Subject: Survey catamaran for our field crews

We survey harbours, reservoirs and rivers, and build most of our own field equipment. We need an uncrewed twin-jet survey catamaran that runs lines by autopilot or radio and logs depth against satellite position. We plan 30 a year.

Two people bring it in an estate car (floor 1,600 x 1,000 mm, 500 mm under the cover) and put it together without tools. They carry it assembled through boathouse doors 900 mm clear. Fully equipped it may weigh 35 kg, including 2 kg for an optional side-scan sonar. Draught is 150 mm at most. It gets run onto slipways, so the instruments must not touch first.

A shift is 8 hours at 4 km/h without charging. To get home against a stream it needs 11 km/h. Motor rating is 1,400 W in total at 21.6 V nominal, which suits our chargers. Crews must be able to change batteries on the bank with one key.

It works in salt water, to IP67. If a hull is holed, the boat must still float so we can recover it. Expect a 300 N sideways nudge against a quay, and 100 N by hand on the antenna, the transducer or a cable.

Our satellite antenna is 158 mm across, with a 5/8-11 UNC socket and a centre cable. Our transducer is 105 mm across and 38 mm deep, with an M20 x 1.5 socket. Position and depth must refer to the same spot on the water, with no offset to correct.

Our own small machine and sheet-metal shop will build and repair it. It has three-axis mills and cannot laminate. Parts and material, without survey instruments, should stay under €5,000 a boat, and special tooling under €3,000 in all.

# The design

## What has to float, and what hits it

I plan for 30 kg fully equipped. The load cases are:

- **Quay:** 300 N sideways on a float, 81 mm below the cross tubes, gives 24 N·m.
- **Grounding:** half the weight, 150 N, comes up through one float.
- **Hand:** 100 N on the antenna, transducer or a cable.
- **Sudden stop:** 300 N on 30 kg is 10 m/s², so everything aboard must hold about its own weight in any direction.

## Layout choices

| Question | Chosen | Alternative, and why it loses |
|---|---|---|
| Float size | 130 mm across, 1,320 mm long | At 110 mm, 34 litres falls to 24: it sinks at 30 kg |
| Hull skin | 1.5 mm aluminium tube with internal frames | 3 mm tube adds 3.7 kg, nearly all the reserve |
| Batteries | One in each float | In the pod, 35 A would cross each detachable cable, and 5.5 kg would sit high |
| Steering | Unequal thrust | A steering nozzle needs a servo and another moving seal in each float |
| Pod | Two formed shells | Injection moulds would far exceed the tooling budget |

Each float displaces about 17 litres, less its flooded duct, so the pair gives 34 litres. At 30 kg that leaves 4 kg of reserve and 24 mm of freeboard. The decks will be washed over, so every opening in them is sealed and the float vents rise to 161 mm above the keel.

## Through a 900 mm door

The hulls stand 960 mm wide for work. Each slides 75 mm inboard on two 25 x 2 mm stainless cross tubes, which brings the hulls to 810 mm. The tubes with their plugs then set the width, at 880 mm. The plastic plugs meet the door frame before the hulls do.

An acetal sleeve 103 mm long guides each clamp. Pushed at the float's axis, it would jam only above a friction of 103 / (2 x 81) = 0.64, far above acetal on polished steel. A 45 mm hand knob tightens each clamp. At 3 N·m its M8 stud pulls about 1,900 N, and two jaws at a friction of 0.15 hold some 560 N against 150 N, half of a nudge midway between the tubes.

If one tube takes the whole grounding load, bending at the saddle is 150 N x 245 mm = 37 N·m. Over a section modulus of 770 mm³ that is 48 MPa, against about 200 MPa yield. Aluminium would also be strong enough and 1.3 kg lighter, but its anodising would wear where clamps slide and studs rub.

## Thin hulls without welds

Welding would pull a 1.5 mm tube out of round, just where O-rings need a true bore. So turned collars are bonded into both ends, and a frame is bonded under each clamp. In the quay case each clamp's foot takes 150 N x 65 mm = 9.8 N·m, so one screw pulls 9.8 N·m / 33 mm = 300 N. A thread in the skin alone would have under two turns, so the screws go into the frame.

The frames also divide the float into a jet room, an empty room and a battery room. A 28 mm conduit carries the loom through the empty one. Plugs and collars are of one alloy, so the squeeze on the O-rings stays the same warm or cold.

## The jet

The shaft lies 18 mm below the float's axis, which keeps the pump under water at rest. Water enters through a bottom grille and a 32° ramp, and leaves a 30 mm nozzle. At 8,000 rpm I estimate 6.3 litres a second, leaving at 8.9 m/s: 56 N a side at rest.

The pump needs about 0.58 N·m. The 700 W motor gives 0.6 rated and 0.8 peak, so it drives directly, with no reducer. That is only 3% above an estimate: the torque must be measured, and the blades' lead reduced if it is higher. The jet shaft's weakest section is a 5 mm clip groove, at 33 MPa under peak torque; doubled by the notch, that is still under the 115 MPa shear yield. Pump pressure of 0.5 bar on the impeller's annulus pushes about 90 N into a 626 bearing, which can take about 200 N along its axis. A water-lubricated bush carries the aft end.

The three blades don't overlap, so a three-axis mill reaches them. One jet alone turns the boat with 56 N x 0.415 m = 23 N·m.

## A pod that seals although its shells vary

A formed shell may stray 0.5%, or about 2 mm at each end of the pod. That is more than the squeeze of a sealing cord takes up. Each shell is therefore bonded to a routed frame in a 2.3 mm bed of polyurethane, and only the frames fit each other. They squeeze a 5 mm sponge cord by 32%. The seam screws go into blind holes outside the cord, under a rubber belt.

The antenna stands directly above the transducer. The transducer's face is 44 mm above the keels. Four saddles with hand levers hold the pod on the tubes.

## Pieces and processes

| Pieces | Material | Process | What it asks of the shape |
|---|---|---|---|
| Hull tubes, conduits | 6061-T6 | Saw; rout and drill the hulls | Plain stock sections |
| Collars, frames, nose plugs, stern closures | 6061-T6 | Turn, some then milled | Sealing faces cut in one chucking |
| Clamps, saddles, socket bosses | 6061-T6 | Mill | Three-axis access |
| Tray, cradles, grilles, covers, plates | 5052-H32 | Laser, bend or roll | One thickness each |
| Cross tubes, jet shafts | Stainless 316 | Saw and mill; turn | Standard stock |
| Shells | ASA, 2.4 mm | Vacuum form | 3° draft |
| Pod frames, bulkheads | ABS | Rout | Flat plate |
| Ducts, nozzles | ASA | Print solid, then machine the seats | Curved passages need no mould |
| Impellers | 6061-T6 | Turn, mill, hard anodise | Open blades |
| Camera bracket | Resin | Print | Small and lightly loaded |

Bought parts include motors, controllers, batteries, seals, knobs, levers, radios and all instruments.

## Power and leads

Each float has a 540 Wh pack, a 40 A fuse, a 50 A contactor and a 60 A controller. One eight-pole cable runs from each float to the pod for electronics supply and signals. Pump pressure drives cooling water through the controller plate and the motor jacket by 5 mm hoses. The leads from the lid have a loop that lets it lift 150 mm before they are unplugged.

## Assembly and service

1. Bond frames and conduit as one spool, slide it into the hull dry, pin it, then inject epoxy. Bond the collars and socket boss, and screw the clamps on.
2. Build the jet on its duct, turn the shaft by hand, and slide the jet in from the stern.
3. Fit the stern closure, draw the duct onto it, then tighten the grille and add the nozzle. Slide the battery drawer in from the bow.
4. Wire the tray on the bench, mount it, close the pod and stretch the belt on.
5. On site, levers hold the pod, knobs hold the floats, and the cables plug in.

The battery is a drawer behind the nose. Two M4 screws free it, and its connector mates blind as it goes home.

A plain hex key would leave the drawer stuck on its seal. Each boat's kit therefore has a key with two ends: 60 mm of 40 x 12 mm aluminium bar, with a 2.5 mm hex bit bonded into one end and a 1.2 x 8 mm flat bit into the other. The flat end enters a 2 mm notch on either side of the nose. Turned on edge, it lifts the drawer 8 − 2 = 6 mm, and the O-ring is free after 16 − 10.5 = 5.5 mm. I allow 400 N for seal and connector, which asks 400 N x 8 mm = 3.2 N·m of the hand. The notches lie just above the float's middle, because at the bilge the key would meet the ground.

## Check against the brief

The model below leaves out the key, which is made as described above. It also lacks the sonar's bracket, which holds up release of the sonar option only.

| Target | Verdict |
|---|---|
| 35 kg with 2 kg sonar | 30 kg estimated; to be weighed, as the floats go under at 34. The sonar option is missed: it is to hang at the transducer strut, but the sonar's size, screw holes and beam angles must be known before its bracket can be worked out |
| Estate car | Met without the pod's case: longest piece 1,366 mm; pod and floats, whose sleeves stand out 15 mm, 445 + 2 x 145 = 735 mm wide with the tubes drawn out; pod 422 mm high with the whip off, which leaves 78 mm for its case, still to be drawn |
| No tools on site | Met: levers, knobs and plugs turn by hand |
| 900 mm door | Met at 880 mm, with only 10 mm a side |
| Draught 150 mm | Met at the planned mass: 108 mm level, including the grille; the sonar sinks the stern slightly more |
| Instruments clear of a slipway | Met by 44 mm, without the sonar. Its bracket must hold it no lower than the transducer's face, where the floats may shade its flattest beams |
| 8 h at 4 km/h | 1,080 Wh / about 100 W = 10.8 h; to be tested |
| 11 km/h | 2 x 6.3 x (8.9 − 3.1) = 73 N is available; drag to be tested |
| 1,400 W, 21.6 V | Met: two 700 W motors |
| Battery change with one key | Not shown yet: the key's hex end frees the screws, and its flat end lifts the drawer 6 mm, where the seal lets go after 5.5 mm. But the connector grips for 13.5 mm, so a hand must pull the last 7.5 mm. That force must be measured, and a handhold added if it is too great |
| 300 N nudge | Holds by calculation midway between the tubes. Near the bow, 300 x 838 / 405 = 620 N beats the fore clamp's 560 N and slips it inboard a few millimetres, until the float's yaw binds both sleeves on their tubes. They take the other 60 N x 0.405 m = 24 N·m, with some 120 N at each end of a sleeve; near the stern the aft clamp fares much the same. The slip stays open: a stronger clamp or a locking pin must stop it before release. The skin may dent: to be tested |
| 100 N by hand | Antenna post 43 MPa and strut 29 MPa, against 240 MPa yield; socket bond 0.4 MPa, against some 10 MPa for epoxy; the shells around the fittings are to be tested |
| IP67 | To be tested |
| Afloat when holed | With one room flooded, 34 − 4.5 + 12 = 41.5 litres carry 30 kg if the pod stays tight; heel to be tested |
| Antenna and transducer fit, no offset | Met: 5/8-11 and M20 x 1.5 threads on one vertical line |
| Lines by autopilot or radio, depth logged | The units are aboard; their set-up is to be tested afloat |
| Own shop | Metalwork suits it, and it has nothing to laminate; suppliers for forming, printing, anodising and the power board must be found |
| 30 a year; €5,000 and €3,000 | Not costed: parts, moulds and jigs must be priced before release. Stock tube hulls, formed shells and printed ducts serve these aims |

The weak spots are my own trade-offs. Buoyancy is scarce: a flooded middle room takes 4.5 litres, more than one float's reserve at 30 kg, and the sealed pod must then carry that side. Its 42 mm belt zone alone displaces about 12 litres. Off its floats, the pod must lie in a case, or it would stand on the transducer. The saddles put aluminium against stainless steel, so the boat should be rinsed after salt water. That doesn't protect the aluminium impellers, which run on stainless shafts under water: anodes, not in the model yet, must be worked out for them.

design.py (build123d, millimetres) builds the pieces and their assembly, and ends with product, the parts list, where each made piece names the folder of its shop programs. Its other words: bodies: what moves as one, the first standing still; joins: how the copies of a body hold; joints: a tree, each at 0 in the pose drawn; stops: copies that meet at the end of a range; cables: drawn only; order: each copy with the way it comes from, and how far; show: about six seconds of the product at work; yearly: how many are made in a year; spec: the ratings, loads, sizes and flows of such a product; drives: what moves each axis; tools: tool points with their payload; balances: it walks, flies, swims or balances. Part 1 of 4:

FILE: design.py
"""Twin-jet survey catamaran: a sealed pod on two cross tubes between two floats, each with its battery and water jet.

The bow points to -y and port is +x. Float pieces have +Z forward and +Y up, from the aft face of the stern collar.
"""

import functools
import math

from build123d import *


# ---------------------------------------------------------------- floats
FLOAT_D, FLOAT_LENGTH, FLOAT_X = 130, 1320, 415
HULL_WALL = 1.5
NOSE_LENGTH, TRANSOM = 125, 4
GRILLE_T = 2
FLOAT_R, BORE_R = FLOAT_D / 2, FLOAT_D / 2 - HULL_WALL
HULL_LENGTH = FLOAT_LENGTH - NOSE_LENGTH - TRANSOM  # over both collars
FLOAT_Z, STERN_Y = GRILLE_T + FLOAT_R, FLOAT_LENGTH / 2 - TRANSOM
BOND_R = BORE_R - 0.2  # collars and hull frames are turned to suit each lot of tube, and bonded with epoxy
COLLAR_FLANGE, COLLAR_LENGTH, COLLAR_R = 12, 30, 61  # each end of a float has a turned bore to seal in
RELIEF_R, RELIEF_SPAN = 61.8, (10.5, 13)  # the O-ring passes the screw holes without touching
CAP_SPIGOT, CAP_PLAY, CAP_CORD, CAP_GROOVE, CAP_GROOVE_W = 22, 0.15, 3, 16, 4  # nose and stern plugs
NOSE_GROOVE_R, STERN_GROOVE_R = COLLAR_R - 2.3, COLLAR_R - 2.4  # they squeeze the cord 23% and 20%, warm or cold: plugs and collars are of one alloy
CAP_SCREW_IN, CAP_SCREW_ANGLES, CAP_SINK_D, CAP_SCREW_HOLE = 6, (-75, 75), 9.4, 8  # outside the seals, and clear of the ground
NOSE_FLANGE, NOSE_WEB, NOSE_POCKET_R = 4, 2, 56.5  # the plug shuts the battery's room, even with the cap stove in
NOSE_BOSSES = {"spacer": (54, 6), "screw": (55.5, 7.5), "vent": (49, 9.5)}  # how far from the axis, and radius
NOSE_WALL, NOSE_WELL_D, DRAWER_THREAD, NOSE_INSERT = 3, 50, 10, (6, 6)  # the insert is so wide and so long
NOSE_LAP, NOSE_LAP_T, NOSE_PILOT, NOSE_BOND = 16, 1.5, 2, 1  # the cap is bonded over the plug with polyurethane, which gives as they expand
PRY_D, PRY_DEPTH, PRY_ANGLES = 20, 2, (-100, 100)  # a notch in each flank, clear of the ground, takes the key's flat end, which bears on the collar
STERN_POCKET_R, STERN_BOSS_R, STERN_POCKET_CORNER = 55, 42.5, 8.5
HULL_FRAME_W, HULL_FRAME_WEB, HULL_FRAME_BOSS, HULL_FRAME_CORNER = 38, 2, (36, 41), 7.5  # the boss is so wide, from so high
HULL_FRAME_SCREWS_AT, DECK_SCREW_HOLE = 16, 6  # the clamp's screws, from the back of the web
GLUE_GROOVES, GLUE_GROOVE_W, GLUE_GROOVE_DEPTH = (HULL_FRAME_SCREWS_AT - 9, HULL_FRAME_SCREWS_AT + 9), 5, 1  # a ring of epoxy each side of the screws
GLUE_HOLE = 3  # epoxy is injected at the keel until it shows at the crown, and is left flush in both holes
CONDUIT_D, CONDUIT_WALL, CONDUIT_LAP, CONDUIT_PLAY = 28, 1, 10, 0.15  # it leads the loom and its plugs through the sealed middle room
PORT_D, PORT_HUB_D, PORT_HUB, PORT_LEAD = CONDUIT_D - 2 * CONDUIT_WALL, 44, 8, 1  # takes the drawer's socket
PORT_SCREW_R, PORT_THREAD = 18, 6.5  # blind, and reached from the bow with a long bit
VENT_UP, VENT_THREAD = 50, 12  # takes an M12 x 1.5 membrane vent

# ---------------------------------------------------------------- frame
TUBE_D, TUBE_WALL, TUBE_LENGTH = 25, 2, 876
TUBE_YS, TUBE_Z = (-162, 243), 148
WIDTH_TRAVEL = 75  # each float slides inboard from the widest setting
CLAMP_W, CLAMP_R, CLAMP_BACK, CLAMP_FOOT = 40, TUBE_Z - FLOAT_Z - FLOAT_R, 33, 19
CLAMP_BORE, CLAMP_SLIT = 28.5, 3
SLEEVE_BORE, SLEEVE_D, SLEEVE_REACH, SLEEVE_LIP = TUBE_D + 0.3, 30, 80, 0.45  # guides the float over 103 mm, so that it can't cock
KNOB_AFT, KNOB_D, KNOB_H, KNOB_STUD = 15.5, 45, 15, 30
KNOB_CLEAR = CLAMP_R + 6  # the stud's thread begins under the bore
CLAMP_SCREW_X, CLAMP_SCREW_AFT, CLAMP_SINK_D, CLAMP_FLOOR, CLAMP_THREAD = 13, 21.5, 10.5, -10, 12.5  # under the knob, on sealing washers, into the hull frame
CLAMP_GASKET_W, CLAMP_GASKET_ANGLE, CLAMP_RECESS_W, CLAMP_RECESS_R = 12, 16.5, 13, 3  # squeezed 20% in a recess of the foot, which bears on the hull
TUBE_FLAT = 11.3  # the knob's stud runs along this flat, whose ends stop the float
CLAMP_STATIONS = [STERN_Y - y - CLAMP_SCREW_AFT for y in TUBE_YS]
FORE_WEB, AFT_WEB = CLAMP_STATIONS[0] - HULL_FRAME_SCREWS_AT, CLAMP_STATIONS[1] + HULL_FRAME_SCREWS_AT  # the frames stand back to back
BOSS_W, BOSS_H, BOSS_AFT, BOSS_SPAN, BOSS_CHAMFER = 24, 7, 62, (-20, 46), 0.4  # seat of the float's socket and vent
SOCKET_THREAD, SOCKET_SCREW_PITCH, VENT_AFT, VENT_H = 16, 26, 34, 24  # the vent breathes 31 mm above the deck
BOSS_STATION, BOSS_TOP = STERN_Y - TUBE_YS[1] - BOSS_AFT, FLOAT_R + BOSS_H
SADDLE_X, SADDLE_W, SADDLE_R, SADDLE_BACK, SADDLE_H, SADDLE_JAW = 156, 28, 16, 20, 29, 24
SADDLE_BORE, SLIT = TUBE_D + 0.15, 2  # takes the 25 mm tube, and closes on it without taking a set
SADDLE_SCREW_AFT, SADDLE_SCREW_X = 11, 8.5
LEVER_UP, LEVER_STUD, LEVER_TURNS = 17, 35, (0, 45, 0, 45)  # the stud passes over the tube, so half a turn frees it
LEVER_WASHER = (6.4, 18, 1.6)  # ISO 7093 M6
DIMPLE_R, DIMPLE_DEPTH, PLUNGER_LENGTH = 2, 0.8, 12  # a ball plunger in each saddle finds the tube's place and turn

# ---------------------------------------------------------------- water jet, about the shaft
JET_DROP = 18  # shaft under the float's axis, so that the pump is primed at rest
PUMP_D, IMPELLER_D, NOZZLE_D = 52.8, 52, 30
JET_FLANGE_D, JET_SCREW_R, NOZZLE_SCREW_R, NOZZLE_THREAD, STATOR_PLAY, DUCT_PLAY = 82, 34, 36, 9.5, 0.1, 0.3
STATOR_FACE, DUCT_FACE, DUCT_FLANGE_T, DUCT_END = -1, CAP_SPIGOT, 12, 172
DUCT_PILOT_D, DUCT_PILOT, CLOSURE_SINK = 58, 2, (8, 4.5)  # the closure's own screws lie under the nozzle's flange
DUCT_SEAL, DUCT_GROOVE_D, DUCT_GROOVE_W, DUCT_GROOVE_DEPTH = (75, 2), 74.6, 2.65, 1.5  # one O-ring outside all wet holes, squeezed 25%
DUCT_D, DUCT_WALL, BEND_START, BEND_R, RAMP_ANGLE = 53, 4, 32, 90, 32
SOLE_GASKET_T, SOLE_GASKET_SHUT, SOLE_BUSH_D = 3, 2, 7  # the bushes stand proud and bear on the hull, so the gasket is squeezed 33%
SOLE_R, SOLE_T, SOLE_ANGLE, SOLE_SPAN = BORE_R - SOLE_GASKET_SHUT, 9, 45, (58, 198)
MOUTH_W, MOUTH_SPAN, MOUTH_ANGLE = 54, (73, 182), 25.5
GRILLE_SCREW_ANGLE, GRILLE_SCREW_STATIONS, GRILLE_SCREW_HOLE = 35, (68, 128, 188), 5  # the holes let the duct draw up to the stern
GRILLE_SLOTS, GRILLE_SLOT_W, GRILLE_SLOT_PITCH = 6, 6.5, 8.4  # pitch in degrees
GRILLE_ROWS, GRILLE_BAR = 3, 4
WEB_W, WEB_DEPTH, WEB_AT = 30, 36, 95  # it carries the shaft tunnel, and with it the motor, on the ramp
DECK_W, DECK_TOP, DECK_T, DECK_END, CONTROLLER_AT, CONTROLLER_PITCH = 44, 36, 6, 146, 100, 76
COOLING_D, NIPPLE_SEAT, HOSE_D, HOSE_LAP = 3.5, 5, 5, 7
STRAINER_W, STRAINER_GAP = 16, 1  # the cooling water leaves the barrel by a slit that is finer than any bore after it
OUTLET_W, OUTLET_DEPTH, OUTLET_END = 5, 2.5, 46  # it comes out beside the nozzle's flange, however that is turned
BOND_GAP = 0.2  # the sole's bushes and the hose barbs are bonded into printed holes
BLADES, BLADE_LEAD, BLADE_AT, BLADE_THICKNESS, BLADE_ROOT, BLADE_GAP = 3, 40, 8.5, (0.8, 3), 3, 6  # thickness at the ends of the wrap, and midway
IMPELLER_AT, HUB_LENGTH, HUB_D, HUB_NOSE, HUB_PLAY, HUB_FLUTE = 2.8, 32, 20, 2.5, 0.3, 0.3
PIN_D, PIN_LENGTH, PIN_SLOT = 3, 14, 3.5  # only the hub's fore end has the slot: put on backward, the impeller covers the clip's groove
VANES, VANE_ROWS = 7, ((0, 32, 3), (10, 9, 2.6), (22, 0, 1.4))  # station, turn, thickness: they meet the swirl at 47 degrees, and bar a finger
STATOR_FLANGE_T, STATOR_WALL, STATOR_HUB_D, STATOR_HUB_LENGTH, NOZZLE_LENGTH = 5, 3, HUB_D, 34, 49
BUSH_D, BUSH_LENGTH, BUSH_GRIP, FLUSH_D = 10, 12, 0.06, 8  # water runs through the bush and the hub, by whose hole a drift drives it out
BEARING_BORE, BEARING_D, BEARING_W = 6, 19, 6  # 626
SHAFT_D, SHAFT_ENDS = 8, (-14, 195)
AFT_JOURNAL, FORE_JOURNAL = BEARING_BORE - 0.12, BEARING_BORE + 0.006  # as turned, with room for its chrome in the pressed-in bush; m5 and bare in the housing's bearing, which takes the thrust
SEAL_D, SEAL_W, SEAL_GRIP = 16, 7, 0.2  # lip seal 8 x 16 x 7
GREASE_D, GREASE_W = 12, 5  # chamber between the seals, packed with waterproof grease
HOUSING_D, HOUSING_T, HOUSING_SPIGOT_D, HOUSING_SPIGOT, HOUSING_PILOT_D, HOUSING_PILOT = 64, 6, 24, 22, 38, 2
HOUSING_SCREW_R, HOUSING_GROOVE, HOUSING_GROOVE_D, HOUSING_GROOVE_W, SEAL_FLOOR = 27, -12, 21.1, 2.65, -20
COVER_D, COVER_T, COVER_HOLE, COVER_SCREW_R = 36, 3, 14, 14
BEARING_END = DUCT_END + HOUSING_T + HOUSING_PILOT
SHAFT_SHOULDERS = (0, BEARING_END - BEARING_W)
BIG_CLIP, SMALL_CLIP = (7, 14, 0.9), (5, 11, 0.7)  # DIN 6799: groove, outside, thickness
IMPELLER_CLIP, PIN_AT = IMPELLER_AT - HUB_PLAY - BIG_CLIP[2], IMPELLER_AT + HUB_LENGTH - PIN_SLOT + PIN_D / 2
COUPLING_D, COUPLING_LENGTH, COUPLING_AT, COUPLING_HUB = 20, 30, 184, 10
MOUNT_D, MOUNT_LENGTH, MOUNT_T, MOUNT_WINDOW = 45, 44, 4, (23, 30, 20)  # window: station, length, width
MOTOR_D, MOTOR_LENGTH, MOTOR_JACKET_D, MOTOR_PILOT_D, MOTOR_SHAFT_D, MOTOR_SCREW_R = 40, 74, 46, 13, 5, 12.5
MOUNT_AT = DUCT_END + HOUSING_T
MOTOR_AT = MOUNT_AT + MOUNT_LENGTH
MOTOR_NIPPLES, NIPPLE_R, NIPPLE_LENGTH = ((180, 16), (-90, 54)), 28, 12  # angle from the keel line and station of each

# ---------------------------------------------------------------- battery drawer
BULKHEAD_D, BULKHEAD_T, BULKHEAD_LEAD, BULKHEAD_SCREW_R = 2 * COLLAR_R - 0.6, 8, 3, NOSE_BOSSES["spacer"][0]  # the fore hull frame centres and keys the aft one over the last 17.7 mm
BULKHEAD_NOTCH = (HULL_FRAME_BOSS[0] + 2, 27)  # so wide from so high: it passes the leads, and keys the drawer on the frame's boss
SPACER_LENGTH, SPACER_FLATS = 50, 7
CRADLE_T, CRADLE_W, CRADLE_LENGTH, CRADLE_FLOOR, CRADLE_SIDE = 1.5, 81, 306, -43.5, 64
CRADLE_TAB, CRADLE_CORNER, CRADLE_WINDOW, CRADLE_WINDOW_UP = 18, 5, (110, 34), 34  # the battery is gripped through the windows
CRADLE_FLOOR_WINDOW = (260, 50)
BATTERY = (76, 68, 230)
BATTERY_PAD, BATTERY_PAD_UP, PADS_ASTERN, PAD_SQUEEZE = (40, 50, 10), -8, 7, 2  # so the boat floats level; pads are moved ahead of the battery to trim it
STRAP_W, STRAP_T, STRAP_STATIONS = 20, 1.5, (86, 220)
FUSE_UP, CONTACTOR_UP, EAR_X = 12, -22, 31
DRAWER_FRONT = HULL_LENGTH - CAP_SPIGOT - SPACER_LENGTH - BULKHEAD_T
CRADLE_AT = DRAWER_FRONT - CRADLE_LENGTH
DRAWER_BACK = CRADLE_AT - BULKHEAD_T
DRAWER_PLUG, PLUG_NOSE_D, PLUG_NOSE = (40, 52, 8), 18, 14  # it mates over the drawer's last 13.5 mm, so no lead trails
SOCKET_FLANGE_D, SOCKET_FLANGE_T, SOCKET_REACH = 45, 2.5, 20
SOCKET_SEAL, SOCKET_GROOVE, SOCKET_GROOVE_D, SOCKET_GROOVE_W = (22, 2), -5, 22.9, 2.65  # squeezed 22% in the frame's port
PROBE_DOWN, PROBE_REACH = 50, 3.5  # the electrodes end 4 mm above the bilge, and 17 mm under the battery

# ---------------------------------------------------------------- pod, about the middle of its seam
POD_Y, SEAM_Z = 47, 257
POD_HALF, POD_FRONT, POD_REAR = 220, 463, 408
SHELL_WALL = 2.4
SKIRT, DRAFT = 21, 3
LEDGE_TOP, LEDGE_T, LEDGE_INSET, LEDGE_BOND = -6, 3, 0.2, 0.15  # each shell is bonded to a routed frame, and only the frames fit each other, under the belt
LID_BAND, LID_FOOT, LID_BORE, LID_LEAD = 10, 10, 9, 2  # the lid's frame: its band stands on the seam frame's ledge, and its foot inside the lid
FRAME_GLUE_PLAY = 2.3  # a bed of polyurethane takes up the 0.5% by which a formed shell strays
LID = {"way": 1, "rise": 111, "fullness": 1.75, "flat": 108, "edge": LEDGE_TOP + LID_BAND + LEDGE_BOND}
BOWL = {"way": -1, "rise": 67, "fullness": 3.15, "flat": 66, "edge": LEDGE_T - LEDGE_TOP + LEDGE_BOND}
CROWN_Z, BELLY_Z = SEAM_Z + SKIRT + LID["flat"], SEAM_Z - SKIRT - BOWL["flat"]
BELT_T, BELT_STRETCH = 3, 0.5  # spliced 3% short of the girth, and drawn as it sits
FRAME_W, FRAME_SPAN, FRAME_PLAY, FRAME_LEAD_PLAY = 5.6, (-18, 12), 0.4, 1
FRAME_BOSS_R, FRAME_BOSS_IN = 8, 11  # behind each screw, so that its hole is blind
CORD_D, CORD_UP, CORD_GROOVE_W, CORD_GLAND = 5, 6.5, 6, 3.4  # squeezes the sponge cord 32%
SEAM_SCREW_UP, SEAM_SCREW_TURNS = -1, (0, 25, 55, 90, 125, 155, 180, 203, 233, 270, 307, 337)  # under the belt
LUG_D, LUG_T, LUG_REACH, LUG_ROOT_R, MOUNT_X, MOUNT_Y, BOBBIN = 20, 10, 32, 10, 168, 120, 15
WELL_R, WELL_EDGE, WELL_DRAFT, SADDLE_PLATE_D = 17, 5, 6, 33  # seat of a saddle
GASKET_T, GASKET_SHUT = 1, 0.8  # under post, strut, antenna and camera
SURVEY_Y = 133  # the antenna stands over the transducer
POST_D, POST_H, FOOT_D, FOOT_THREAD, FOOT_SPIGOT, CABLE_BORE = 62, 10, 50, 20, 18, 9
STUD_D, STUD_PITCH, STUD_LENGTH = 15.875, 25.4 / 11, 21  # 5/8"-11 UNC survey antenna thread
BACKING_D, BELLY_PLATE_D, BACKING_T = 56, 120, 2  # they spread a knock on antenna or transducer
ANTENNA_D, ANTENNA_H, ANTENNA_CONE_D, ANTENNA_CONE_H = 158, 38, 95, 24
SOUNDER_D, SOUNDER_H, SOUNDER_FACE_Z = 105, 38, 46
STRUT_D, STRUT_FLANGE_T, STRUT_TIP, STRUT_BORE = 28, 5, 23, 12
STRUT_SEAL = (20.7, 28, 1.5)  # bonded seal M20
STRUT_LENGTH = BELLY_Z - GASKET_SHUT - STRUT_SEAL[2] - SOUNDER_FACE_Z - SOUNDER_H
CAMERA_RING_D, CAMERA_RING_TOP_D, CAMERA_RING_H, DOME_D, DOME_H = 54, 42, 19, 34, 42
DOME_FLANGE_D, DOME_FLANGE_T, CAMERA_SCREW_R, CAMERA_HOLE = 40, 2, 23.4, 26
PEDESTAL_D, PEDESTAL_H, BRACKET_T, CAMERA_PITCH = 20, 24, 3, 9
WHIP_LENGTH, AERIAL_LENGTH = 345, 94

# Fittings on the shells: place, lean about x and y, radius of the flat seat (0 on a flat of the shell), hole.
LID_SEATS = {
    "camera": ((0, -233, 360.5), (12, 0), 29, CAMERA_HOLE),
    "green lamp": ((-131, -22, 358.5), (3, -24), 10, 8.2),
    "red lamp": ((131, -22, 358.5), (3, 24), 10, 8.2),
    "starboard stub": ((-102, -60, 367.5), (5, -19), 10, 8.2),
    "port stub": ((102, -60, 367.5), (5, 19), 10, 8.2),
    "switch": ((0, -12, CROWN_Z), (0, 0), 0, 16.5),
    "beacon": ((-20, 72, CROWN_Z), (0, 0), 0, 8.2),
    "whip": ((-97, 101, 374.5), (0, -10), 17, 16.5),
    "antenna": ((0, SURVEY_Y, 387.5), (0, 0), 33, 20.5),
    "aerial": ((28, 208, 375.5), (-9, 5), 10, 8.2),
}
BOWL_SEATS = {
    "service": ((24, -325, 181.5), (-9, -3), 17, 16.5),
    "vent": ((56, -322, 184), (-10, -7), 10, 8.2),
    "strut": ((0, SURVEY_Y, BELLY_Z), (0, 0), 0, 20.5),
    "starboard socket": ((-95, 305, 178.5), (6, 8), 17, 16.5),
    "port socket": ((95, 305, 178.5), (6, -8), 17, 16.5),
}

# ---------------------------------------------------------------- equipment tray
TRAY_W, TRAY_L, TRAY_T, TRAY_LIP, TRAY_WINDOW = 360, 290, 1.5, 14, (270, 34)
TRAY_Z = SEAM_Z + FRAME_SPAN[0] + LUG_T + BOBBIN
TRIM_T, TRIM_LAP, LOOP_R = 1.2, 4, 24  # a turn in each of the lid's leads lets it lift 150 mm before they are unplugged
UNITS = {  # middle, case, sockets, screws
    "Wireless LAN radio": ((-130, 78), (50, 90, 20), 3, 2),
    "Survey computer": ((-35, 80), (120, 100, 38), 8, 4),
    "Sounder unit": ((68, 80), (70, 100, 28), 3, 4),
    "Mobile modem": ((133, 68), (48, 70, 20), 3, 2),
    "Satellite receiver": ((-122, -78), (66, 90, 24), 3, 4),
    "Autopilot": ((-55, -72), (50, 80, 16), 3, 2),
    "Control receiver": ((140, -60), (58, 36, 14), 4, 2),
}
SOCKET, SOCKET_PITCH = (11, 8, 6), 14
BOARD_AT, BOARD, BOARD_T, BOARD_EDGE, STANDOFF_H = (42, -80), (124, 96), 1.6, 4.5, 8
BOARD_PLUGS = {  # the middle of each keyed header
    "starboard float": (-39, 39), "port float": (-17, 39), "switch": (12, 39), "autopilot": (34, 39), "receiver": (53, 28),
    "computer": (-46, -40), "sounder": (-35, -40), "wireless": (-24, -40), "modem": (-13, -40),
    "green lamp": (13, -40), "red lamp": (24, -40), "beacon": (35, -40), "control": (46, -40),
}

ON = (Align.CENTER, Align.CENTER, Align.MIN)
UNDER = (Align.CENTER, Align.CENTER, Align.MAX)
CLEAR = {2: 2.4, 3: 3.4, 4: 4.5, 5: 5.5, 6: 6.5, 8: 8.5}
PITCH = {2: 0.4, 3: 0.5, 4: 0.7, 5: 0.8, 6: 1, 8: 1.25}
INSERT_HOLE = {3: 4, 4: 5}
FLIP, FACING_AFT = Rot(180, 0, 0), Rot(0, 180, 0)


# ================================================================ sketches and features that pieces share
def half_section(points):
    """The (r, z) outline of a round piece; a third number is the radius of the arc that arrives there."""
    with BuildSketch(Plane.XZ) as section:
        with BuildLine():
            for a, b in zip(points, points[1:] + points[:1]):
                RadiusArc(a[:2], b[:2], b[2]) if len(b) > 2 else Line(a[:2], b[:2])
        make_face()
    return section.sketch


def turned(points):
    with BuildPart() as piece:
        revolve(half_section(points), Axis.Z)
    return piece.part


def ring(inner_d, outer_d, height):
    return turned([(inner_d / 2, 0), (outer_d / 2, 0), (outer_d / 2, height), (inner_d / 2, height)])


def grooves(middles, width, top_r, floor_r):
    return [point for z in middles for point in ((top_r, z - width / 2), (floor_r, z - width / 2), (floor_r, z + width / 2), (top_r, z + width / 2))]


def sink(d, depth):
    Cylinder(d / 2, depth, align=UNDER, mode=Mode.SUBTRACT)


def tapped(d, depth):
    """A blind thread, drilled one and a half pitches deeper."""
    sink(d, depth)
    sink(d - PITCH[d], depth + 1.5 * PITCH[d])


def circle_of(radius, count, start=45):
    return [(radius * math.cos(a), radius * math.sin(a)) for a in (math.radians(start + k * 360 / count) for k in range(count))]


def corners(x, y):
    return [(-x, -y), (x, y), (x, -y), (-x, y)]


def at_height(points, z):
    return [(x, y, z) for x, y in points]


def off_keel(angle, station, radius):
    """A place on the hull, so many degrees from its keel line, with +Z outward."""
    out = Vector(math.sin(math.radians(angle)), -math.cos(math.radians(angle)), 0)
    return Location(Plane(out * radius + Vector(0, 0, station), x_dir=(0, 0, 1), z_dir=out))


def grille_screws(radius):
    return [off_keel(side * GRILLE_SCREW_ANGLE, z, radius) for side in (-1, 1) for z in GRILLE_SCREW_STATIONS]


def cap_screws(radius, station):
    return [off_keel(angle, station, radius) for angle in CAP_SCREW_ANGLES]


def clamp_screws(height, station=HULL_FRAME_SCREWS_AT):
    """Where a clamp's screws go down into a hull frame."""
    return [Pos(side * CLAMP_SCREW_X, height, station) * Rot(-90, 0, 0) for side in (-1, 1)]


def hollow_for_hull(depth):
    """Hollows a piece's underside to the hull, whose crown runs along Y so far under the origin."""
    with Locations(Pos(0, 0, -depth - FLOAT_R) * Rot(90, 0, 0)):
        Cylinder(FLOAT_R, FLOAT_D, mode=Mode.SUBTRACT)


def keel_plate(inner_r, outer_r, angle, span):
    """A curved plate that lies along the keel line."""
    with BuildPart() as plate:
        with BuildSketch(Plane.XZ.rotated((0, 0, -90 - angle))):
            with Locations((inner_r, span[0])):
                Rectangle(outer_r - inner_r, span[1] - span[0], align=(Align.MIN, Align.MIN))
        revolve(axis=Axis.Z, revolution_arc=2 * angle)
    return plate.part


CLOSURE_SCREWS, NOZZLE_SCREWS = circle_of(JET_SCREW_R, 4), circle_of(NOZZLE_SCREW_R, 4, 22.5)
COOLING_IN, COOLING_OUT = (JET_SCREW_R, 0), (-JET_SCREW_R, 0)
HOUSING_SCREWS, COVER_SCREWS, MOTOR_SCREWS = circle_of(HOUSING_SCREW_R, 4), circle_of(COVER_SCREW_R, 3, 90), circle_of(MOTOR_SCREW_R, 4)
BULKHEAD_SCREWS, CAMERA_SCREWS = circle_of(BULKHEAD_SCREW_R, 3, 30), circle_of(CAMERA_SCREW_R, 4)
CLAMP_SCREWS, PORT_SCREWS = [(side * CLAMP_SCREW_X, CLAMP_SCREW_AFT) for side in (-1, 1)], circle_of(PORT_SCREW_R, 4)
CRADLE_SCREWS = [(side * EAR_X, y) for y in (FUSE_UP, CONTACTOR_UP) for side in (-1, 1)]
CONTROLLER_SCREWS = [Pos(0, DECK_TOP, CONTROLLER_AT + way * CONTROLLER_PITCH / 2) * Rot(-90, 0, 0) for way in (-1, 1)]


# ================================================================ hull
TUBE_ENDS, DECK_HOLES = (COLLAR_FLANGE, HULL_LENGTH - COLLAR_FLANGE), ((BOSS_STATION, SOCKET_THREAD + 1), (BOSS_STATION - VENT_AFT, VENT_THREAD))
HULL_FRAMES = [Pos(0, 0, FORE_WEB), Pos(0, 0, AFT_WEB) * FACING_AFT]
HULL_CLAMP_SCREWS = [place for station in CLAMP_STATIONS for place in clamp_screws(FLOAT_R, station)]
GLUE_HOLES = [frame * off_keel(angle, z, FLOAT_R) for frame in HULL_FRAMES for z in GLUE_GROOVES for angle in (0, 180)]


def make_hull_tube():
    with BuildPart() as hull:
        with BuildSketch(Plane.XY.offset(TUBE_ENDS[0])):
            Circle(FLOAT_R)
            Circle(BORE_R, mode=Mode.SUBTRACT)
        extrude(amount=TUBE_ENDS[1] - TUBE_ENDS[0])
        with BuildSketch(Plane.XZ):
            with Locations((0, sum(MOUTH_SPAN) / 2)):
                SlotOverall(MOUTH_SPAN[1] - MOUTH_SPAN[0], MOUTH_W, rotation=90)
        extrude(amount=FLOAT_R, mode=Mode.SUBTRACT)
        for station, d in DECK_HOLES:
            with Locations(off_keel(180, station, FLOAT_R)):
                sink(d, 2 * HULL_WALL)
        with Locations(*HULL_CLAMP_SCREWS):
            sink(DECK_SCREW_HOLE, 4 * HULL_WALL)
        with Locations(*GLUE_HOLES):
            sink(GLUE_HOLE, 2 * HULL_WALL)
        with Locations(*grille_screws(FLOAT_R)):
            Hole(GRILLE_SCREW_HOLE / 2, 2 * HULL_WALL)
    return hull.part


COLLAR_OUTSIDE = [(FLOAT_R - 0.3, 0), (FLOAT_R, 0.3), (FLOAT_R, COLLAR_FLANGE), (BOND_R, COLLAR_FLANGE), (BOND_R, COLLAR_LENGTH - 1), (BOND_R - 0.3, COLLAR_LENGTH)]
COLLAR_RAMP = [(BOND_R - 0.7, COLLAR_LENGTH), (COLLAR_R, COLLAR_LENGTH - 4)]  # the drawer rides up it on the way out
COLLAR_BORE = [(COLLAR_R, RELIEF_SPAN[1]), (RELIEF_R, RELIEF_SPAN[0]), (RELIEF_R, 1.5), (RELIEF_R + 0.6, 0)]


def make_hull_collar():
    with BuildPart() as collar:
        revolve(half_section(COLLAR_OUTSIDE + COLLAR_RAMP + COLLAR_BORE), Axis.Z)
        with Locations(*cap_screws(FLOAT_R, CAP_SCREW_IN)):
            CounterSinkHole(CLEAR[4] / 2, CAP_SINK_D / 2, 5, 90)
    return collar.part


HULL_FRAME_OUTSIDE = [(BOND_R - 0.5, 0), (BOND_R, 0.5), (BOND_R, HULL_FRAME_W - 0.5), (BOND_R - 0.5, HULL_FRAME_W)]
HULL_FRAME_LEAD, VENT_DEPTH = 0.8, 12
CONDUIT_SEAT_R, HUB_END = CONDUIT_D / 2 + CONDUIT_PLAY, -PORT_HUB - CONDUIT_LAP
HULL_FRAME_HUB = [(CONDUIT_SEAT_R + 2, HUB_END), (CONDUIT_SEAT_R + 2, -PORT_HUB), (PORT_HUB_D / 2, -PORT_HUB), (PORT_HUB_D / 2, 0)]
HULL_FRAME_PORT = [(CONDUIT_SEAT_R + 0.5, HUB_END), (CONDUIT_SEAT_R, HUB_END + 1), (CONDUIT_SEAT_R, -PORT_HUB), (PORT_D / 2, -PORT_HUB), (PORT_D / 2, HULL_FRAME_WEB + 1)]
CONDUIT_LENGTH = FORE_WEB - AFT_WEB - 2 * PORT_HUB - 1  # it ends clear of its seats' floors, so that a jig sets the frames' distance


def hull_frame_pocket():
    with BuildSketch() as pocket:
        Circle(COLLAR_R)
        with Locations((0, HULL_FRAME_BOSS[1])):
            RectangleRounded(HULL_FRAME_BOSS[0], FLOAT_R, 4, align=(Align.CENTER, Align.MIN), mode=Mode.SUBTRACT)
        fillet(vertices().group_by(Axis.Y)[-1], HULL_FRAME_CORNER)
    return pocket.sketch


def make_hull_frame():
    """Under each clamp: it spreads the clamp's load round the thin hull, and divides the float into watertight rooms. Its pocket faces the float's nearer end."""
    with BuildPart() as frame:
        rim_outline = HULL_FRAME_OUTSIDE[:2] + grooves(GLUE_GROOVES, GLUE_GROOVE_W, BOND_R, BOND_R - GLUE_GROOVE_DEPTH) + HULL_FRAME_OUTSIDE[2:]
        revolve(half_section(HULL_FRAME_HUB + rim_outline + [(0, HULL_FRAME_W), (0, HULL_FRAME_WEB + 1)] + HULL_FRAME_PORT[::-1]), Axis.Z)
        extrude(Pos(0, 0, HULL_FRAME_WEB) * hull_frame_pocket(), HULL_FRAME_W, dir=(0, 0, 1), mode=Mode.SUBTRACT)
        chamfer(faces().sort_by(Axis.Z)[-1].inner_wires()[0].edges(), HULL_FRAME_LEAD)
        with Locations((0, 0, HULL_FRAME_WEB)):
            Cone(PORT_D / 2, PORT_D / 2 + PORT_LEAD, PORT_LEAD, align=UNDER, mode=Mode.SUBTRACT)
            with Locations(*PORT_SCREWS):
                tapped(3, PORT_THREAD)
        with Locations((0, VENT_UP, HULL_FRAME_W)):
            sink(VENT_THREAD, VENT_DEPTH)
            sink(VENT_THREAD - 1.5, HULL_FRAME_W)
        with Locations(*clamp_screws(BOND_R)):
            tapped(5, CLAMP_THREAD)
    return frame.part


def make_conduit():
    with BuildPart() as conduit:
        with BuildSketch():
            Circle(CONDUIT_D / 2)
            Circle(CONDUIT_D / 2 - CONDUIT_WALL, mode=Mode.SUBTRACT)
        extrude(amount=CONDUIT_LENGTH / 2, both=True)
    return conduit.part


SOCKET_SCREWS = [(0, side * SOCKET_SCREW_PITCH / 2) for side in (-1, 1)]
BOSS_DEPTH, SOCKET_HOLE = BOSS_H + 1, SOCKET_THREAD + 0.25


def make_socket_boss():
    with BuildPart() as boss:
        with BuildSketch():
            with Locations((0, sum(BOSS_SPAN) / 2)):
                SlotOverall(BOSS_SPAN[1] - BOSS_SPAN[0], BOSS_W, rotation=90)
        extrude(amount=-BOSS_DEPTH)
        chamfer(edges().group_by(Axis.Z)[-1], BOSS_CHAMFER)
        hollow_for_hull(BOSS_H)
        Hole(SOCKET_HOLE / 2)
        with Locations(*SOCKET_SCREWS):
            Hole(3 / 2)
        with Locations((0, VENT_AFT)):
            Hole(VENT_THREAD / 2)
    return boss.part


CAP_NECK = [(RELIEF_R - CAP_PLAY, 0), (RELIEF_R - CAP_PLAY, RELIEF_SPAN[0] - 0.5), (COLLAR_R - CAP_PLAY, RELIEF_SPAN[1] - 0.5)]
CAP_LEAD = [(COLLAR_R - CAP_PLAY, CAP_SPIGOT - 2), (COLLAR_R - CAP_PLAY - 0.8, CAP_SPIGOT)]


def cap_spigot(groove_r):
    """The outline of a plug's spigot, from its shoulder inward."""
    return CAP_NECK + grooves([CAP_GROOVE], CAP_GROOVE_W, COLLAR_R - CAP_PLAY, groove_r) + CAP_LEAD


def astern_of(points):
    return [(r, -z) for r, z in points[::-1]]


NOSE_R, NOSE_MIDDLE = FLOAT_R - NOSE_WALL, NOSE_LENGTH - FLOAT_R
NOSE_WELL_END = NOSE_MIDDLE + math.sqrt(NOSE_R**2 - NOSE_WELL_D**2 / 4)
NOSE_DOME = [(FLOAT_R, NOSE_FLANGE), (FLOAT_R, NOSE_MIDDLE), (0, NOSE_LENGTH, -FLOAT_R)]
NOSE_INSIDE = [(NOSE_WELL_D / 2, NOSE_WELL_END), (NOSE_R, NOSE_MIDDLE, NOSE_R), (NOSE_R, NOSE_FLANGE + 0.5), (NOSE_R + 0.5, NOSE_FLANGE)]


def make_nose_cap():
    with BuildPart() as nose:
        revolve(half_section(NOSE_DOME + [(0, NOSE_WELL_END)] + NOSE_INSIDE), Axis.Z)
    return nose.part


LAP_R, LAP_END = NOSE_R - NOSE_BOND, NOSE_FLANGE + NOSE_LAP
NOSE_PLUG_FLANGE = [(FLOAT_R - 0.3, 0), (FLOAT_R, 0.3), (FLOAT_R, NOSE_FLANGE)]
NOSE_PLUG_LAP = [(NOSE_R - CAP_PLAY, NOSE_FLANGE), (NOSE_R - CAP_PLAY, NOSE_FLANGE + NOSE_PILOT), (LAP_R, NOSE_FLANGE + 2 * NOSE_PILOT), (LAP_R, LAP_END - 0.5), (LAP_R - 0.5, LAP_END)]
NOSE_PLUG_HOLLOW = [(LAP_R - NOSE_LAP_T, LAP_END), (LAP_R - NOSE_LAP_T, NOSE_FLANGE)]
NOSE_VENT, NOSE_SCREWS = (0, NOSE_BOSSES["vent"][0]), cap_screws(CAP_NECK[0][0], -CAP_SCREW_IN)
PRY_NOTCHES = [off_keel(angle, 0, RELIEF_R + 0.5 + PRY_D / 2).position for angle in PRY_ANGLES]


def nose_pocket():
    screws = [place.position for place in cap_screws(NOSE_BOSSES["screw"][0], 0)]
    with BuildSketch() as pocket:
        Circle(NOSE_POCKET_R)
        for name, points in (("spacer", BULKHEAD_SCREWS), ("screw", screws), ("vent", [NOSE_VENT])):
            with Locations(*points):
                Circle(NOSE_BOSSES[name][1], mode=Mode.SUBTRACT)
        fillet([v for v in vertices() if abs(math.hypot(v.X, v.Y) - NOSE_POCKET_R) < 0.01 and abs(v.Y) > 0.01], HULL_FRAME_CORNER)
    return pocket.sketch


def make_nose_plug():
    """It seals the bow, and carries the nose cap and the battery drawer."""
    with BuildPart() as plug:
        outside = astern_of(cap_spigot(NOSE_GROOVE_R)) + NOSE_PLUG_FLANGE + NOSE_PLUG_LAP
        revolve(half_section([(0, -CAP_SPIGOT), *outside, *NOSE_PLUG_HOLLOW, (0, NOSE_FLANGE)]), Axis.Z)
        extrude(Pos(0, 0, NOSE_FLANGE - NOSE_WEB) * nose_pocket(), CAP_SPIGOT + NOSE_FLANGE, dir=(0, 0, -1), mode=Mode.SUBTRACT)
        with Locations(*PRY_NOTCHES):
            Cylinder(PRY_D / 2, PRY_DEPTH, align=ON, mode=Mode.SUBTRACT)
        with Locations(*NOSE_SCREWS):
            tapped(NOSE_INSERT[0], CAP_SCREW_HOLE)
        with Locations(*[Pos(*p, -CAP_SPIGOT) * FLIP for p in BULKHEAD_SCREWS]):
            tapped(4, DRAWER_THREAD)
        with Locations(Pos(*NOSE_VENT, -CAP_SPIGOT) * FLIP):
            sink(VENT_THREAD, VENT_DEPTH)
            sink(VENT_THREAD - 1.5, CAP_SPIGOT + NOSE_FLANGE)
    return plug.part


STERN_FLANGE = [(FLOAT_R - 2, -TRANSOM), (FLOAT_R, 2 - TRANSOM, -2), (FLOAT_R, 0)]
STRAINER_END = JET_SCREW_R + 3


def stern_pocket():
    with BuildSketch() as pocket:
        Circle(STERN_POCKET_R)
        with Locations((0, -JET_DROP)):
            Circle(STERN_BOSS_R, mode=Mode.SUBTRACT)
        fillet(vertices().group_by(Axis.Y)[0], STERN_POCKET_CORNER)
    return pocket.sketch


def make_stern_closure():
    """The transom, and the pump's barrel."""
    jet = Pos(0, -JET_DROP)
    with BuildPart() as closure:
        revolve(half_section([(0, -TRANSOM), *STERN_FLANGE, *cap_spigot(STERN_GROOVE_R), (0, CAP_SPIGOT)]), Axis.Z)
        extrude(stern_pocket(), CAP_SPIGOT, dir=(0, 0, 1), mode=Mode.SUBTRACT)
        with Locations(jet * Pos(0, 0, DUCT_FACE)):
            Cylinder(DUCT_PILOT_D / 2, DUCT_PILOT, align=ON)
            with Locations((0, 0, -DUCT_GROOVE_DEPTH)):
                add(ring(DUCT_GROOVE_D, DUCT_GROOVE_D + 2 * DUCT_GROOVE_W, DUCT_GROOVE_DEPTH), mode=Mode.SUBTRACT)
        with Locations(jet * Pos(0, 0, STATOR_FACE)):
            sink(JET_FLANGE_D + STATOR_PLAY, TRANSOM)
            Hole(PUMP_D / 2)
            with Locations(COOLING_IN, COOLING_OUT):
                Hole(COOLING_D / 2)
            with Locations(*[Pos(*p) * FLIP for p in CLOSURE_SCREWS]):
                sink(*CLOSURE_SINK)
                Hole(CLEAR[4] / 2)
            with Locations(*[Pos(*p) * FLIP for p in NOZZLE_SCREWS]):
                tapped(4, NOZZLE_THREAD)
        with BuildSketch(Plane.XY.offset(STATOR_FACE)):
            with Locations(jet):
                RectangleRounded(STRAINER_END, STRAINER_W, 3, align=(Align.MIN, Align.CENTER))
        extrude(amount=STRAINER_GAP, mode=Mode.SUBTRACT)
        with BuildSketch(Plane.XY.offset(STATOR_FACE + OUTLET_DEPTH)):
            with Locations((-(JET_SCREW_R + OUTLET_END) / 2, -JET_DROP)):
                SlotCenterToCenter(OUTLET_END - JET_SCREW_R, OUTLET_W)
        extrude(amount=-TRANSOM - OUTLET_DEPTH, mode=Mode.SUBTRACT)
        with Locations(*cap_screws(CAP_NECK[0][0], CAP_SCREW_IN)):
            tapped(4, CAP_SCREW_HOLE)
    return closure.part


# ================================================================ water jet
def waterway(d):
    """The bend and ramp of the intake, d across, from the pump forward and down."""
    ramp = math.radians(RAMP_ANGLE)
    with BuildPart() as way:
        with BuildSketch(Plane.XY.offset(DUCT_FACE)):
            Circle(d / 2)
        extrude(amount=BEND_START - DUCT_FACE)
        with BuildSketch(Plane.XY.offset(BEND_START)):
            Circle(d / 2)
        revolve(axis=Axis((0, -BEND_R, BEND_START), (1, 0, 0)), revolution_arc=RAMP_ANGLE)
        with BuildSketch(Plane((0, BEND_R * (math.cos(ramp) - 1), BEND_START + BEND_R * math.sin(ramp)), x_dir=(1, 0, 0), z_dir=(0, -math.sin(ramp), math.cos(ramp)))):
            Circle(d / 2)
        extrude(amount=125)
    return way.part


DUCT_RECESS, HOUSING_SEAT = (DUCT_PILOT_D + DUCT_PLAY, DUCT_PILOT + 0.3), (HOUSING_SPIGOT_D + 0.1, HOUSING_SPIGOT + 0.5)


def make_intake_duct():
    hull_axis = Pos(0, JET_DROP, 0)
    with BuildPart() as duct:
        add(waterway(DUCT_D + 2 * DUCT_WALL))
        with Locations(hull_axis):
            Cylinder(SOLE_R - 2, SOLE_SPAN[1] - 2, align=ON, mode=Mode.INTERSECT)
            add(keel_plate(SOLE_R - SOLE_T, SOLE_R, SOLE_ANGLE, SOLE_SPAN))
        with Locations((0, 0, DUCT_FACE)):
            Cylinder(JET_FLANGE_D / 2, DUCT_FLANGE_T, align=ON)
        # shaft tunnel, which widens to the flange of the seal housing
        revolve(half_section([(0, 85), (9, 85), (9, 130), (HOUSING_D / 2, DUCT_END - DUCT_FLANGE_T), (HOUSING_D / 2, DUCT_END), (0, DUCT_END)]), Axis.Z)
        with BuildSketch(Plane.XY.offset(WEB_AT)):
            Rectangle(WEB_W, WEB_DEPTH, align=(Align.CENTER, Align.MAX))
        extrude(amount=DUCT_END - WEB_AT - 4)
        # deck for the speed controller, on a spine
        with BuildSketch(Plane.XY.offset(DUCT_FACE + DUCT_FLANGE_T)):
            Rectangle(DECK_T, 2 * DECK_TOP - DECK_T)
        extrude(amount=DUCT_END - DUCT_FACE - DUCT_FLANGE_T - 4)
        with BuildSketch(Plane.XY.offset(DUCT_FACE + DUCT_FLANGE_T)):
            with Locations((0, DECK_TOP - DECK_T / 2)):
                Rectangle(DECK_W, DECK_T)
        extrude(amount=DECK_END - DUCT_FACE - DUCT_FLANGE_T)
        add(waterway(DUCT_D), mode=Mode.SUBTRACT)
        with BuildSketch(Plane.XZ.offset(30)):  # blunts the lip of the intake
            with Locations((0, MOUTH_SPAN[0] + 21)):
                Ellipse(25, 21)
        extrude(amount=20, mode=Mode.SUBTRACT)
        with Locations((0, 0, DUCT_END)):
            sink(*HOUSING_SEAT)
            sink(SHAFT_D + 2, DUCT_END - BEND_START)
            Cone(HOUSING_SEAT[0] / 2, HOUSING_SEAT[0] / 2 + 1, 2, align=UNDER, mode=Mode.SUBTRACT)
        with Locations(Pos(0, 0, DUCT_FACE) * FLIP):
            sink(*DUCT_RECESS)
            Cone(DUCT_RECESS[0] / 2, DUCT_RECESS[0] / 2 + 0.6, 0.6, align=UNDER, mode=Mode.SUBTRACT)
        with Locations(*at_height(HOUSING_SCREWS, DUCT_END), *[Pos(x, y, DUCT_FACE) * FLIP for x, y in CLOSURE_SCREWS]):
            sink(INSERT_HOLE[4], 9)
        with Locations(*[hull_axis * place for place in grille_screws(SOLE_R)]):
            sink(SOLE_BUSH_D + BOND_GAP, 6.5)
        with Locations(*CONTROLLER_SCREWS):
            sink(INSERT_HOLE[3], DECK_T - 1)
        with Locations(*at_height((COOLING_IN, COOLING_OUT), DUCT_FACE + DUCT_FLANGE_T)):
            sink(NIPPLE_SEAT + BOND_GAP, NIPPLE_SEAT + 0.5)
            sink(COOLING_D, DUCT_FLANGE_T)
    return duct.part


def make_intake_gasket():
    with BuildPart() as gasket:
        add(keel_plate(SOLE_R, SOLE_R + SOLE_GASKET_T, SOLE_ANGLE, SOLE_SPAN))
        add(keel_plate(SOLE_R - 1, FLOAT_R, MOUTH_ANGLE, MOUTH_SPAN), mode=Mode.SUBTRACT)
        with Locations(*grille_screws(SOLE_R)):
            Hole((SOLE_BUSH_D + BOND_GAP) / 2, 2 * SOLE_GASKET_T)
    return gasket.part


GRILLE_SLOT_L = (MOUTH_SPAN[1] - MOUTH_SPAN[0] + GRILLE_BAR) / GRILLE_ROWS - GRILLE_BAR
GRILLE_SLOT_PLACES = [((k - (GRILLE_SLOTS - 1) / 2) * GRILLE_SLOT_PITCH, MOUTH_SPAN[0] + GRILLE_SLOT_L / 2 + row * (GRILLE_SLOT_L + GRILLE_BAR)) for row in range(GRILLE_ROWS) for k in range(GRILLE_SLOTS)]


def make_intake_grille():
    with BuildPart() as grille:
        add(keel_plate(FLOAT_R, FLOAT_R + GRILLE_T, SOLE_ANGLE, SOLE_SPAN))
        with BuildSketch(*[Plane(off_keel(angle, station, FLOAT_R)) for angle, station in GRILLE_SLOT_PLACES]):
            SlotOverall(GRILLE_SLOT_L, GRILLE_SLOT_W)
        extrude(amount=2 * GRILLE_T, both=True, mode=Mode.SUBTRACT)
        with Locations(*grille_screws(FLOAT_R)):
            Hole(GRILLE_SCREW_HOLE / 2, 2 * GRILLE_T)
    return grille.part


BLADE_WRAP, ROOT_R = 360 / BLADES, HUB_D / 2 - 0.15
HUB_OUTSIDE = [(HUB_D / 2, 0), (HUB_D / 2, HUB_LENGTH - HUB_NOSE), (HUB_D / 2 - HUB_NOSE, HUB_LENGTH)]
HUB_BORE = [(SHAFT_D / 2 + 0.05, HUB_LENGTH), (SHAFT_D / 2 + 0.05, 0)]


def blade_faces(turn):
    """The heights of a blade's aft and fore faces, so many degrees along it."""
    (ends, midway), middle = BLADE_THICKNESS, BLADE_AT + BLADE_LEAD * turn / 360
    thickness = midway - (midway - ends) * (2 * turn / BLADE_WRAP - 1) ** 2
    return middle - thickness / 2, middle + thickness / 2


def make_impeller():
    inside, root, tip = ROOT_R - 2, ROOT_R + BLADE_ROOT, IMPELLER_D / 2 + 2
    with BuildPart() as blade:
        sections = []
        for turn in [BLADE_WRAP * k / 12 for k in range(13)]:
            aft, fore = blade_faces(turn)
            outline = [(inside, aft - BLADE_ROOT), (ROOT_R, aft - BLADE_ROOT), (root, aft, BLADE_ROOT), (tip, aft), (tip, fore), (root, fore), (ROOT_R, fore + BLADE_ROOT, BLADE_ROOT), (inside, fore + BLADE_ROOT)]
            sections.append(Rot(0, 0, turn) * half_section(outline))
        loft(sections)
        Cylinder(IMPELLER_D / 2, HUB_LENGTH, align=ON, mode=Mode.INTERSECT)
    with BuildPart() as impeller:
        revolve(half_section(HUB_OUTSIDE + HUB_BORE), Axis.Z)
        with PolarLocations(0, BLADES):
            add(blade.part)
        with BuildSketch():  # the gaps between the blades
            with PolarLocations(HUB_D / 2 - HUB_FLUTE + IMPELLER_D / 2, BLADES):
                SlotOverall(IMPELLER_D, BLADE_GAP)
        extrude(amount=HUB_LENGTH, mode=Mode.SUBTRACT)
        with Locations((0, 0, HUB_LENGTH)):
            Box(PIN_D + 0.1, HUB_D + 1, PIN_SLOT, align=UNDER, mode=Mode.SUBTRACT)
    return impeller.part


BUSH_SEAT = BUSH_LENGTH - 0.35

def make_stator_nozzle():
    """+Z runs aft from the flange's face."""
    bore, mouth, straight = PUMP_D / 2, NOZZLE_D / 2, 12
    with BuildPart() as vane:
        for z, turn, thickness in VANE_ROWS:
            with BuildSketch(Plane.XY.offset(z).rotated((0, 0, turn))):
                with Locations((7, 0)):
                    Rectangle(bore + 0.5 - 7, thickness, align=(Align.MIN, Align.CENTER))
        loft()
    with BuildPart() as stator:
        outside = [(JET_FLANGE_D / 2 - 0.5, 0), (JET_FLANGE_D / 2, 0.5), (JET_FLANGE_D / 2, STATOR_FLANGE_T), (bore + STATOR_WALL, STATOR_FLANGE_T), (bore + STATOR_WALL, straight), (mouth + STATOR_WALL, NOZZLE_LENGTH - 3, -62), (mouth + STATOR_WALL - 1, NOZZLE_LENGTH)]
        inside = [(mouth, NOZZLE_LENGTH), (mouth, NOZZLE_LENGTH - 4), (bore, straight, 59), (bore, 0)]
        revolve(half_section(outside + inside), Axis.Z)
        revolve(half_section([(0, 0), (STATOR_HUB_D / 2, 0), (STATOR_HUB_D / 2, straight), (FLUSH_D / 2 + 1, STATOR_HUB_LENGTH, -52), (0, STATOR_HUB_LENGTH)]), Axis.Z)
        with PolarLocations(0, VANES):
            add(vane.part)
        seat = [(0, 0), (BUSH_D / 2 + 0.4, 0), (BUSH_D / 2, 0.8), (BUSH_D / 2, BUSH_SEAT), (FLUSH_D / 2, BUSH_SEAT + (BUSH_D - FLUSH_D) / 2), (FLUSH_D / 2, STATOR_HUB_LENGTH), (0, STATOR_HUB_LENGTH)]
        revolve(half_section(seat), Axis.Z, mode=Mode.SUBTRACT)
        with Locations(*[(x, -y) for x, y in NOZZLE_SCREWS]):
            Hole(CLEAR[4] / 2)
    return stator.part


CLIP_GROOVES = [(z + thickness / 2, d, thickness + 0.05) for z, (d, _, thickness) in ((IMPELLER_CLIP, BIG_CLIP), (BEARING_END, SMALL_CLIP))]
PIN_PLACE, PIN_HOLE = Pos(0, 0, PIN_AT) * Rot(-90, 0, 0), PIN_D - 0.02
SHAFT_OUTSIDE = [
    (AFT_JOURNAL / 2 - 0.5, SHAFT_ENDS[0]), (AFT_JOURNAL / 2, SHAFT_ENDS[0] + 0.5), (AFT_JOURNAL / 2, SHAFT_SHOULDERS[0]),
    (SHAFT_D / 2 - 0.3, SHAFT_SHOULDERS[0]), (SHAFT_D / 2, SHAFT_SHOULDERS[0] + 0.3), (SHAFT_D / 2, SHAFT_SHOULDERS[1] - 1), (SHAFT_D / 2 - 0.3, SHAFT_SHOULDERS[1]),
    (FORE_JOURNAL / 2, SHAFT_SHOULDERS[1]), (FORE_JOURNAL / 2, SHAFT_ENDS[1] - 0.5), (FORE_JOURNAL / 2 - 0.5, SHAFT_ENDS[1]),
]


def make_jet_shaft():
    with BuildPart() as shaft:
        revolve(half_section([(0, SHAFT_ENDS[0]), *SHAFT_OUTSIDE, (0, SHAFT_ENDS[1])]), Axis.Z)
        for z, d, width in CLIP_GROOVES:
            with Locations((0, 0, z - width / 2)):
                add(ring(d, SHAFT_D + 1, width), mode=Mode.SUBTRACT)
        with Locations(PIN_PLACE):
            Hole(PIN_HOLE / 2, SHAFT_D)
    return shaft.part


HOUSING_FRONT = HOUSING_T + HOUSING_PILOT
HOUSING_OUTSIDE = [
    (HOUSING_SPIGOT_D / 2 - 0.8, -HOUSING_SPIGOT), (HOUSING_SPIGOT_D / 2, 1.5 - HOUSING_SPIGOT), (HOUSING_SPIGOT_D / 2, 0), (HOUSING_D / 2 - 0.5, 0), (HOUSING_D / 2, 0.5),
    (HOUSING_D / 2, HOUSING_T - 0.5), (HOUSING_D / 2 - 0.5, HOUSING_T), (HOUSING_PILOT_D / 2 - 0.02, HOUSING_T), (HOUSING_PILOT_D / 2 - 0.02, HOUSING_FRONT - 0.4), (HOUSING_PILOT_D / 2 - 0.42, HOUSING_FRONT),
]
HOUSING_INSIDE = [
    (BEARING_D / 2 + 0.4, HOUSING_FRONT), (BEARING_D / 2, HOUSING_FRONT - 0.4), (BEARING_D / 2, HOUSING_FRONT - BEARING_W), (SEAL_D / 2 + 0.4, HOUSING_FRONT - BEARING_W),
    (SEAL_D / 2, HOUSING_FRONT - BEARING_W - 1), (SEAL_D / 2, SEAL_FLOOR), (SHAFT_D / 2 + 2, SEAL_FLOOR), (SHAFT_D / 2 + 2, -HOUSING_SPIGOT),
]


def make_seal_housing():
    with BuildPart() as housing:
        revolve(half_section(HOUSING_OUTSIDE + HOUSING_INSIDE), Axis.Z)
        with Locations((0, 0, HOUSING_GROOVE - HOUSING_GROOVE_W / 2)):
            add(ring(HOUSING_GROOVE_D, HOUSING_SPIGOT_D + 1, HOUSING_GROOVE_W), mode=Mode.SUBTRACT)
        with Locations(*HOUSING_SCREWS):
            Hole(CLEAR[4] / 2)
        with Locations(*at_height(COVER_SCREWS, HOUSING_FRONT)):
            sink(3, HOUSING_FRONT)
    return housing.part


SPACER_D = SEAL_D - 0.2


def make_seal_spacer():
    with BuildPart() as spacer:
        with BuildSketch():
            Circle(SPACER_D / 2)
            Circle(GREASE_D / 2, mode=Mode.SUBTRACT)
        extrude(amount=GREASE_W)
    return spacer.part


def make_bearing_cover():
    with BuildPart() as cover:
        with BuildSketch():
            Circle(COVER_D / 2)
            Circle(COVER_HOLE / 2, mode=Mode.SUBTRACT)
            with Locations(*COVER_SCREWS):
                Circle(CLEAR[3] / 2, mode=Mode.SUBTRACT)
        extrude(amount=COVER_T)
    return cover.part


MOUNT_OUTSIDE = [(HOUSING_D / 2 - 0.5, 0), (HOUSING_D / 2, 0.5), (HOUSING_D / 2, MOUNT_T - 0.5), (HOUSING_D / 2 - 0.5, MOUNT_T), (MOUNT_D / 2, MOUNT_T), (MOUNT_D / 2, MOUNT_LENGTH - 0.5), (MOUNT_D / 2 - 0.5, MOUNT_LENGTH)]
MOUNT_INSIDE = [(MOTOR_PILOT_D / 2, MOUNT_LENGTH), (MOTOR_PILOT_D / 2, MOUNT_LENGTH - MOUNT_T), (HOUSING_PILOT_D / 2, MOUNT_LENGTH - MOUNT_T), (HOUSING_PILOT_D / 2, 0.4), (HOUSING_PILOT_D / 2 + 0.4, 0)]


def make_motor_mount():
    station, length, width = MOUNT_WINDOW
    with BuildPart() as mount:
        revolve(half_section(MOUNT_OUTSIDE + MOUNT_INSIDE), Axis.Z)
        with Locations(*HOUSING_SCREWS):
            Hole(CLEAR[4] / 2)
        with Locations(*MOTOR_SCREWS):
            Hole(CLEAR[3] / 2)
        with BuildSketch(Plane.XZ):  # lets a key reach the coupling
            with Locations((0, station)):
                SlotOverall(length, width, rotation=90)
        extrude(amount=-MOUNT_D, mode=Mode.SUBTRACT)
    return mount.part


# ================================================================ battery drawer
def bulkhead_outline():
    with BuildSketch() as outline:
        Circle(BULKHEAD_D / 2)
        with Locations((0, BULKHEAD_NOTCH[1])):
            RectangleRounded(BULKHEAD_NOTCH[0], BULKHEAD_D, 8, align=(Align.CENTER, Align.MIN), mode=Mode.SUBTRACT)
        fillet(vertices().group_by(Axis.Y)[-1], HULL_FRAME_CORNER + 0.5)
    return outline.sketch


def make_bulkhead():
    with BuildPart() as bulkhead:
        extrude(bulkhead_outline(), BULKHEAD_T, dir=(0, 0, 1))
        chamfer(faces().filter_by(Axis.Z).edges(), BULKHEAD_LEAD)
        with Locations(*BULKHEAD_SCREWS, *CRADLE_SCREWS):
            Hole(CLEAR[4] / 2)
    return bulkhead.part


def channel(width, height, t):
    """The section of a sheet bent to a U with an inside radius of t, its underside on y = 0."""
    with BuildSketch() as section:
        RectangleRounded(width, 2 * height, 2 * t, align=(Align.CENTER, Align.MIN))
        with Locations((0, t)):
            RectangleRounded(width - 2 * t, 2 * height, t, align=(Align.CENTER, Align.MIN), mode=Mode.SUBTRACT)
        Rectangle(width, height, align=(Align.CENTER, Align.MIN), mode=Mode.INTERSECT)
    return section.sketch
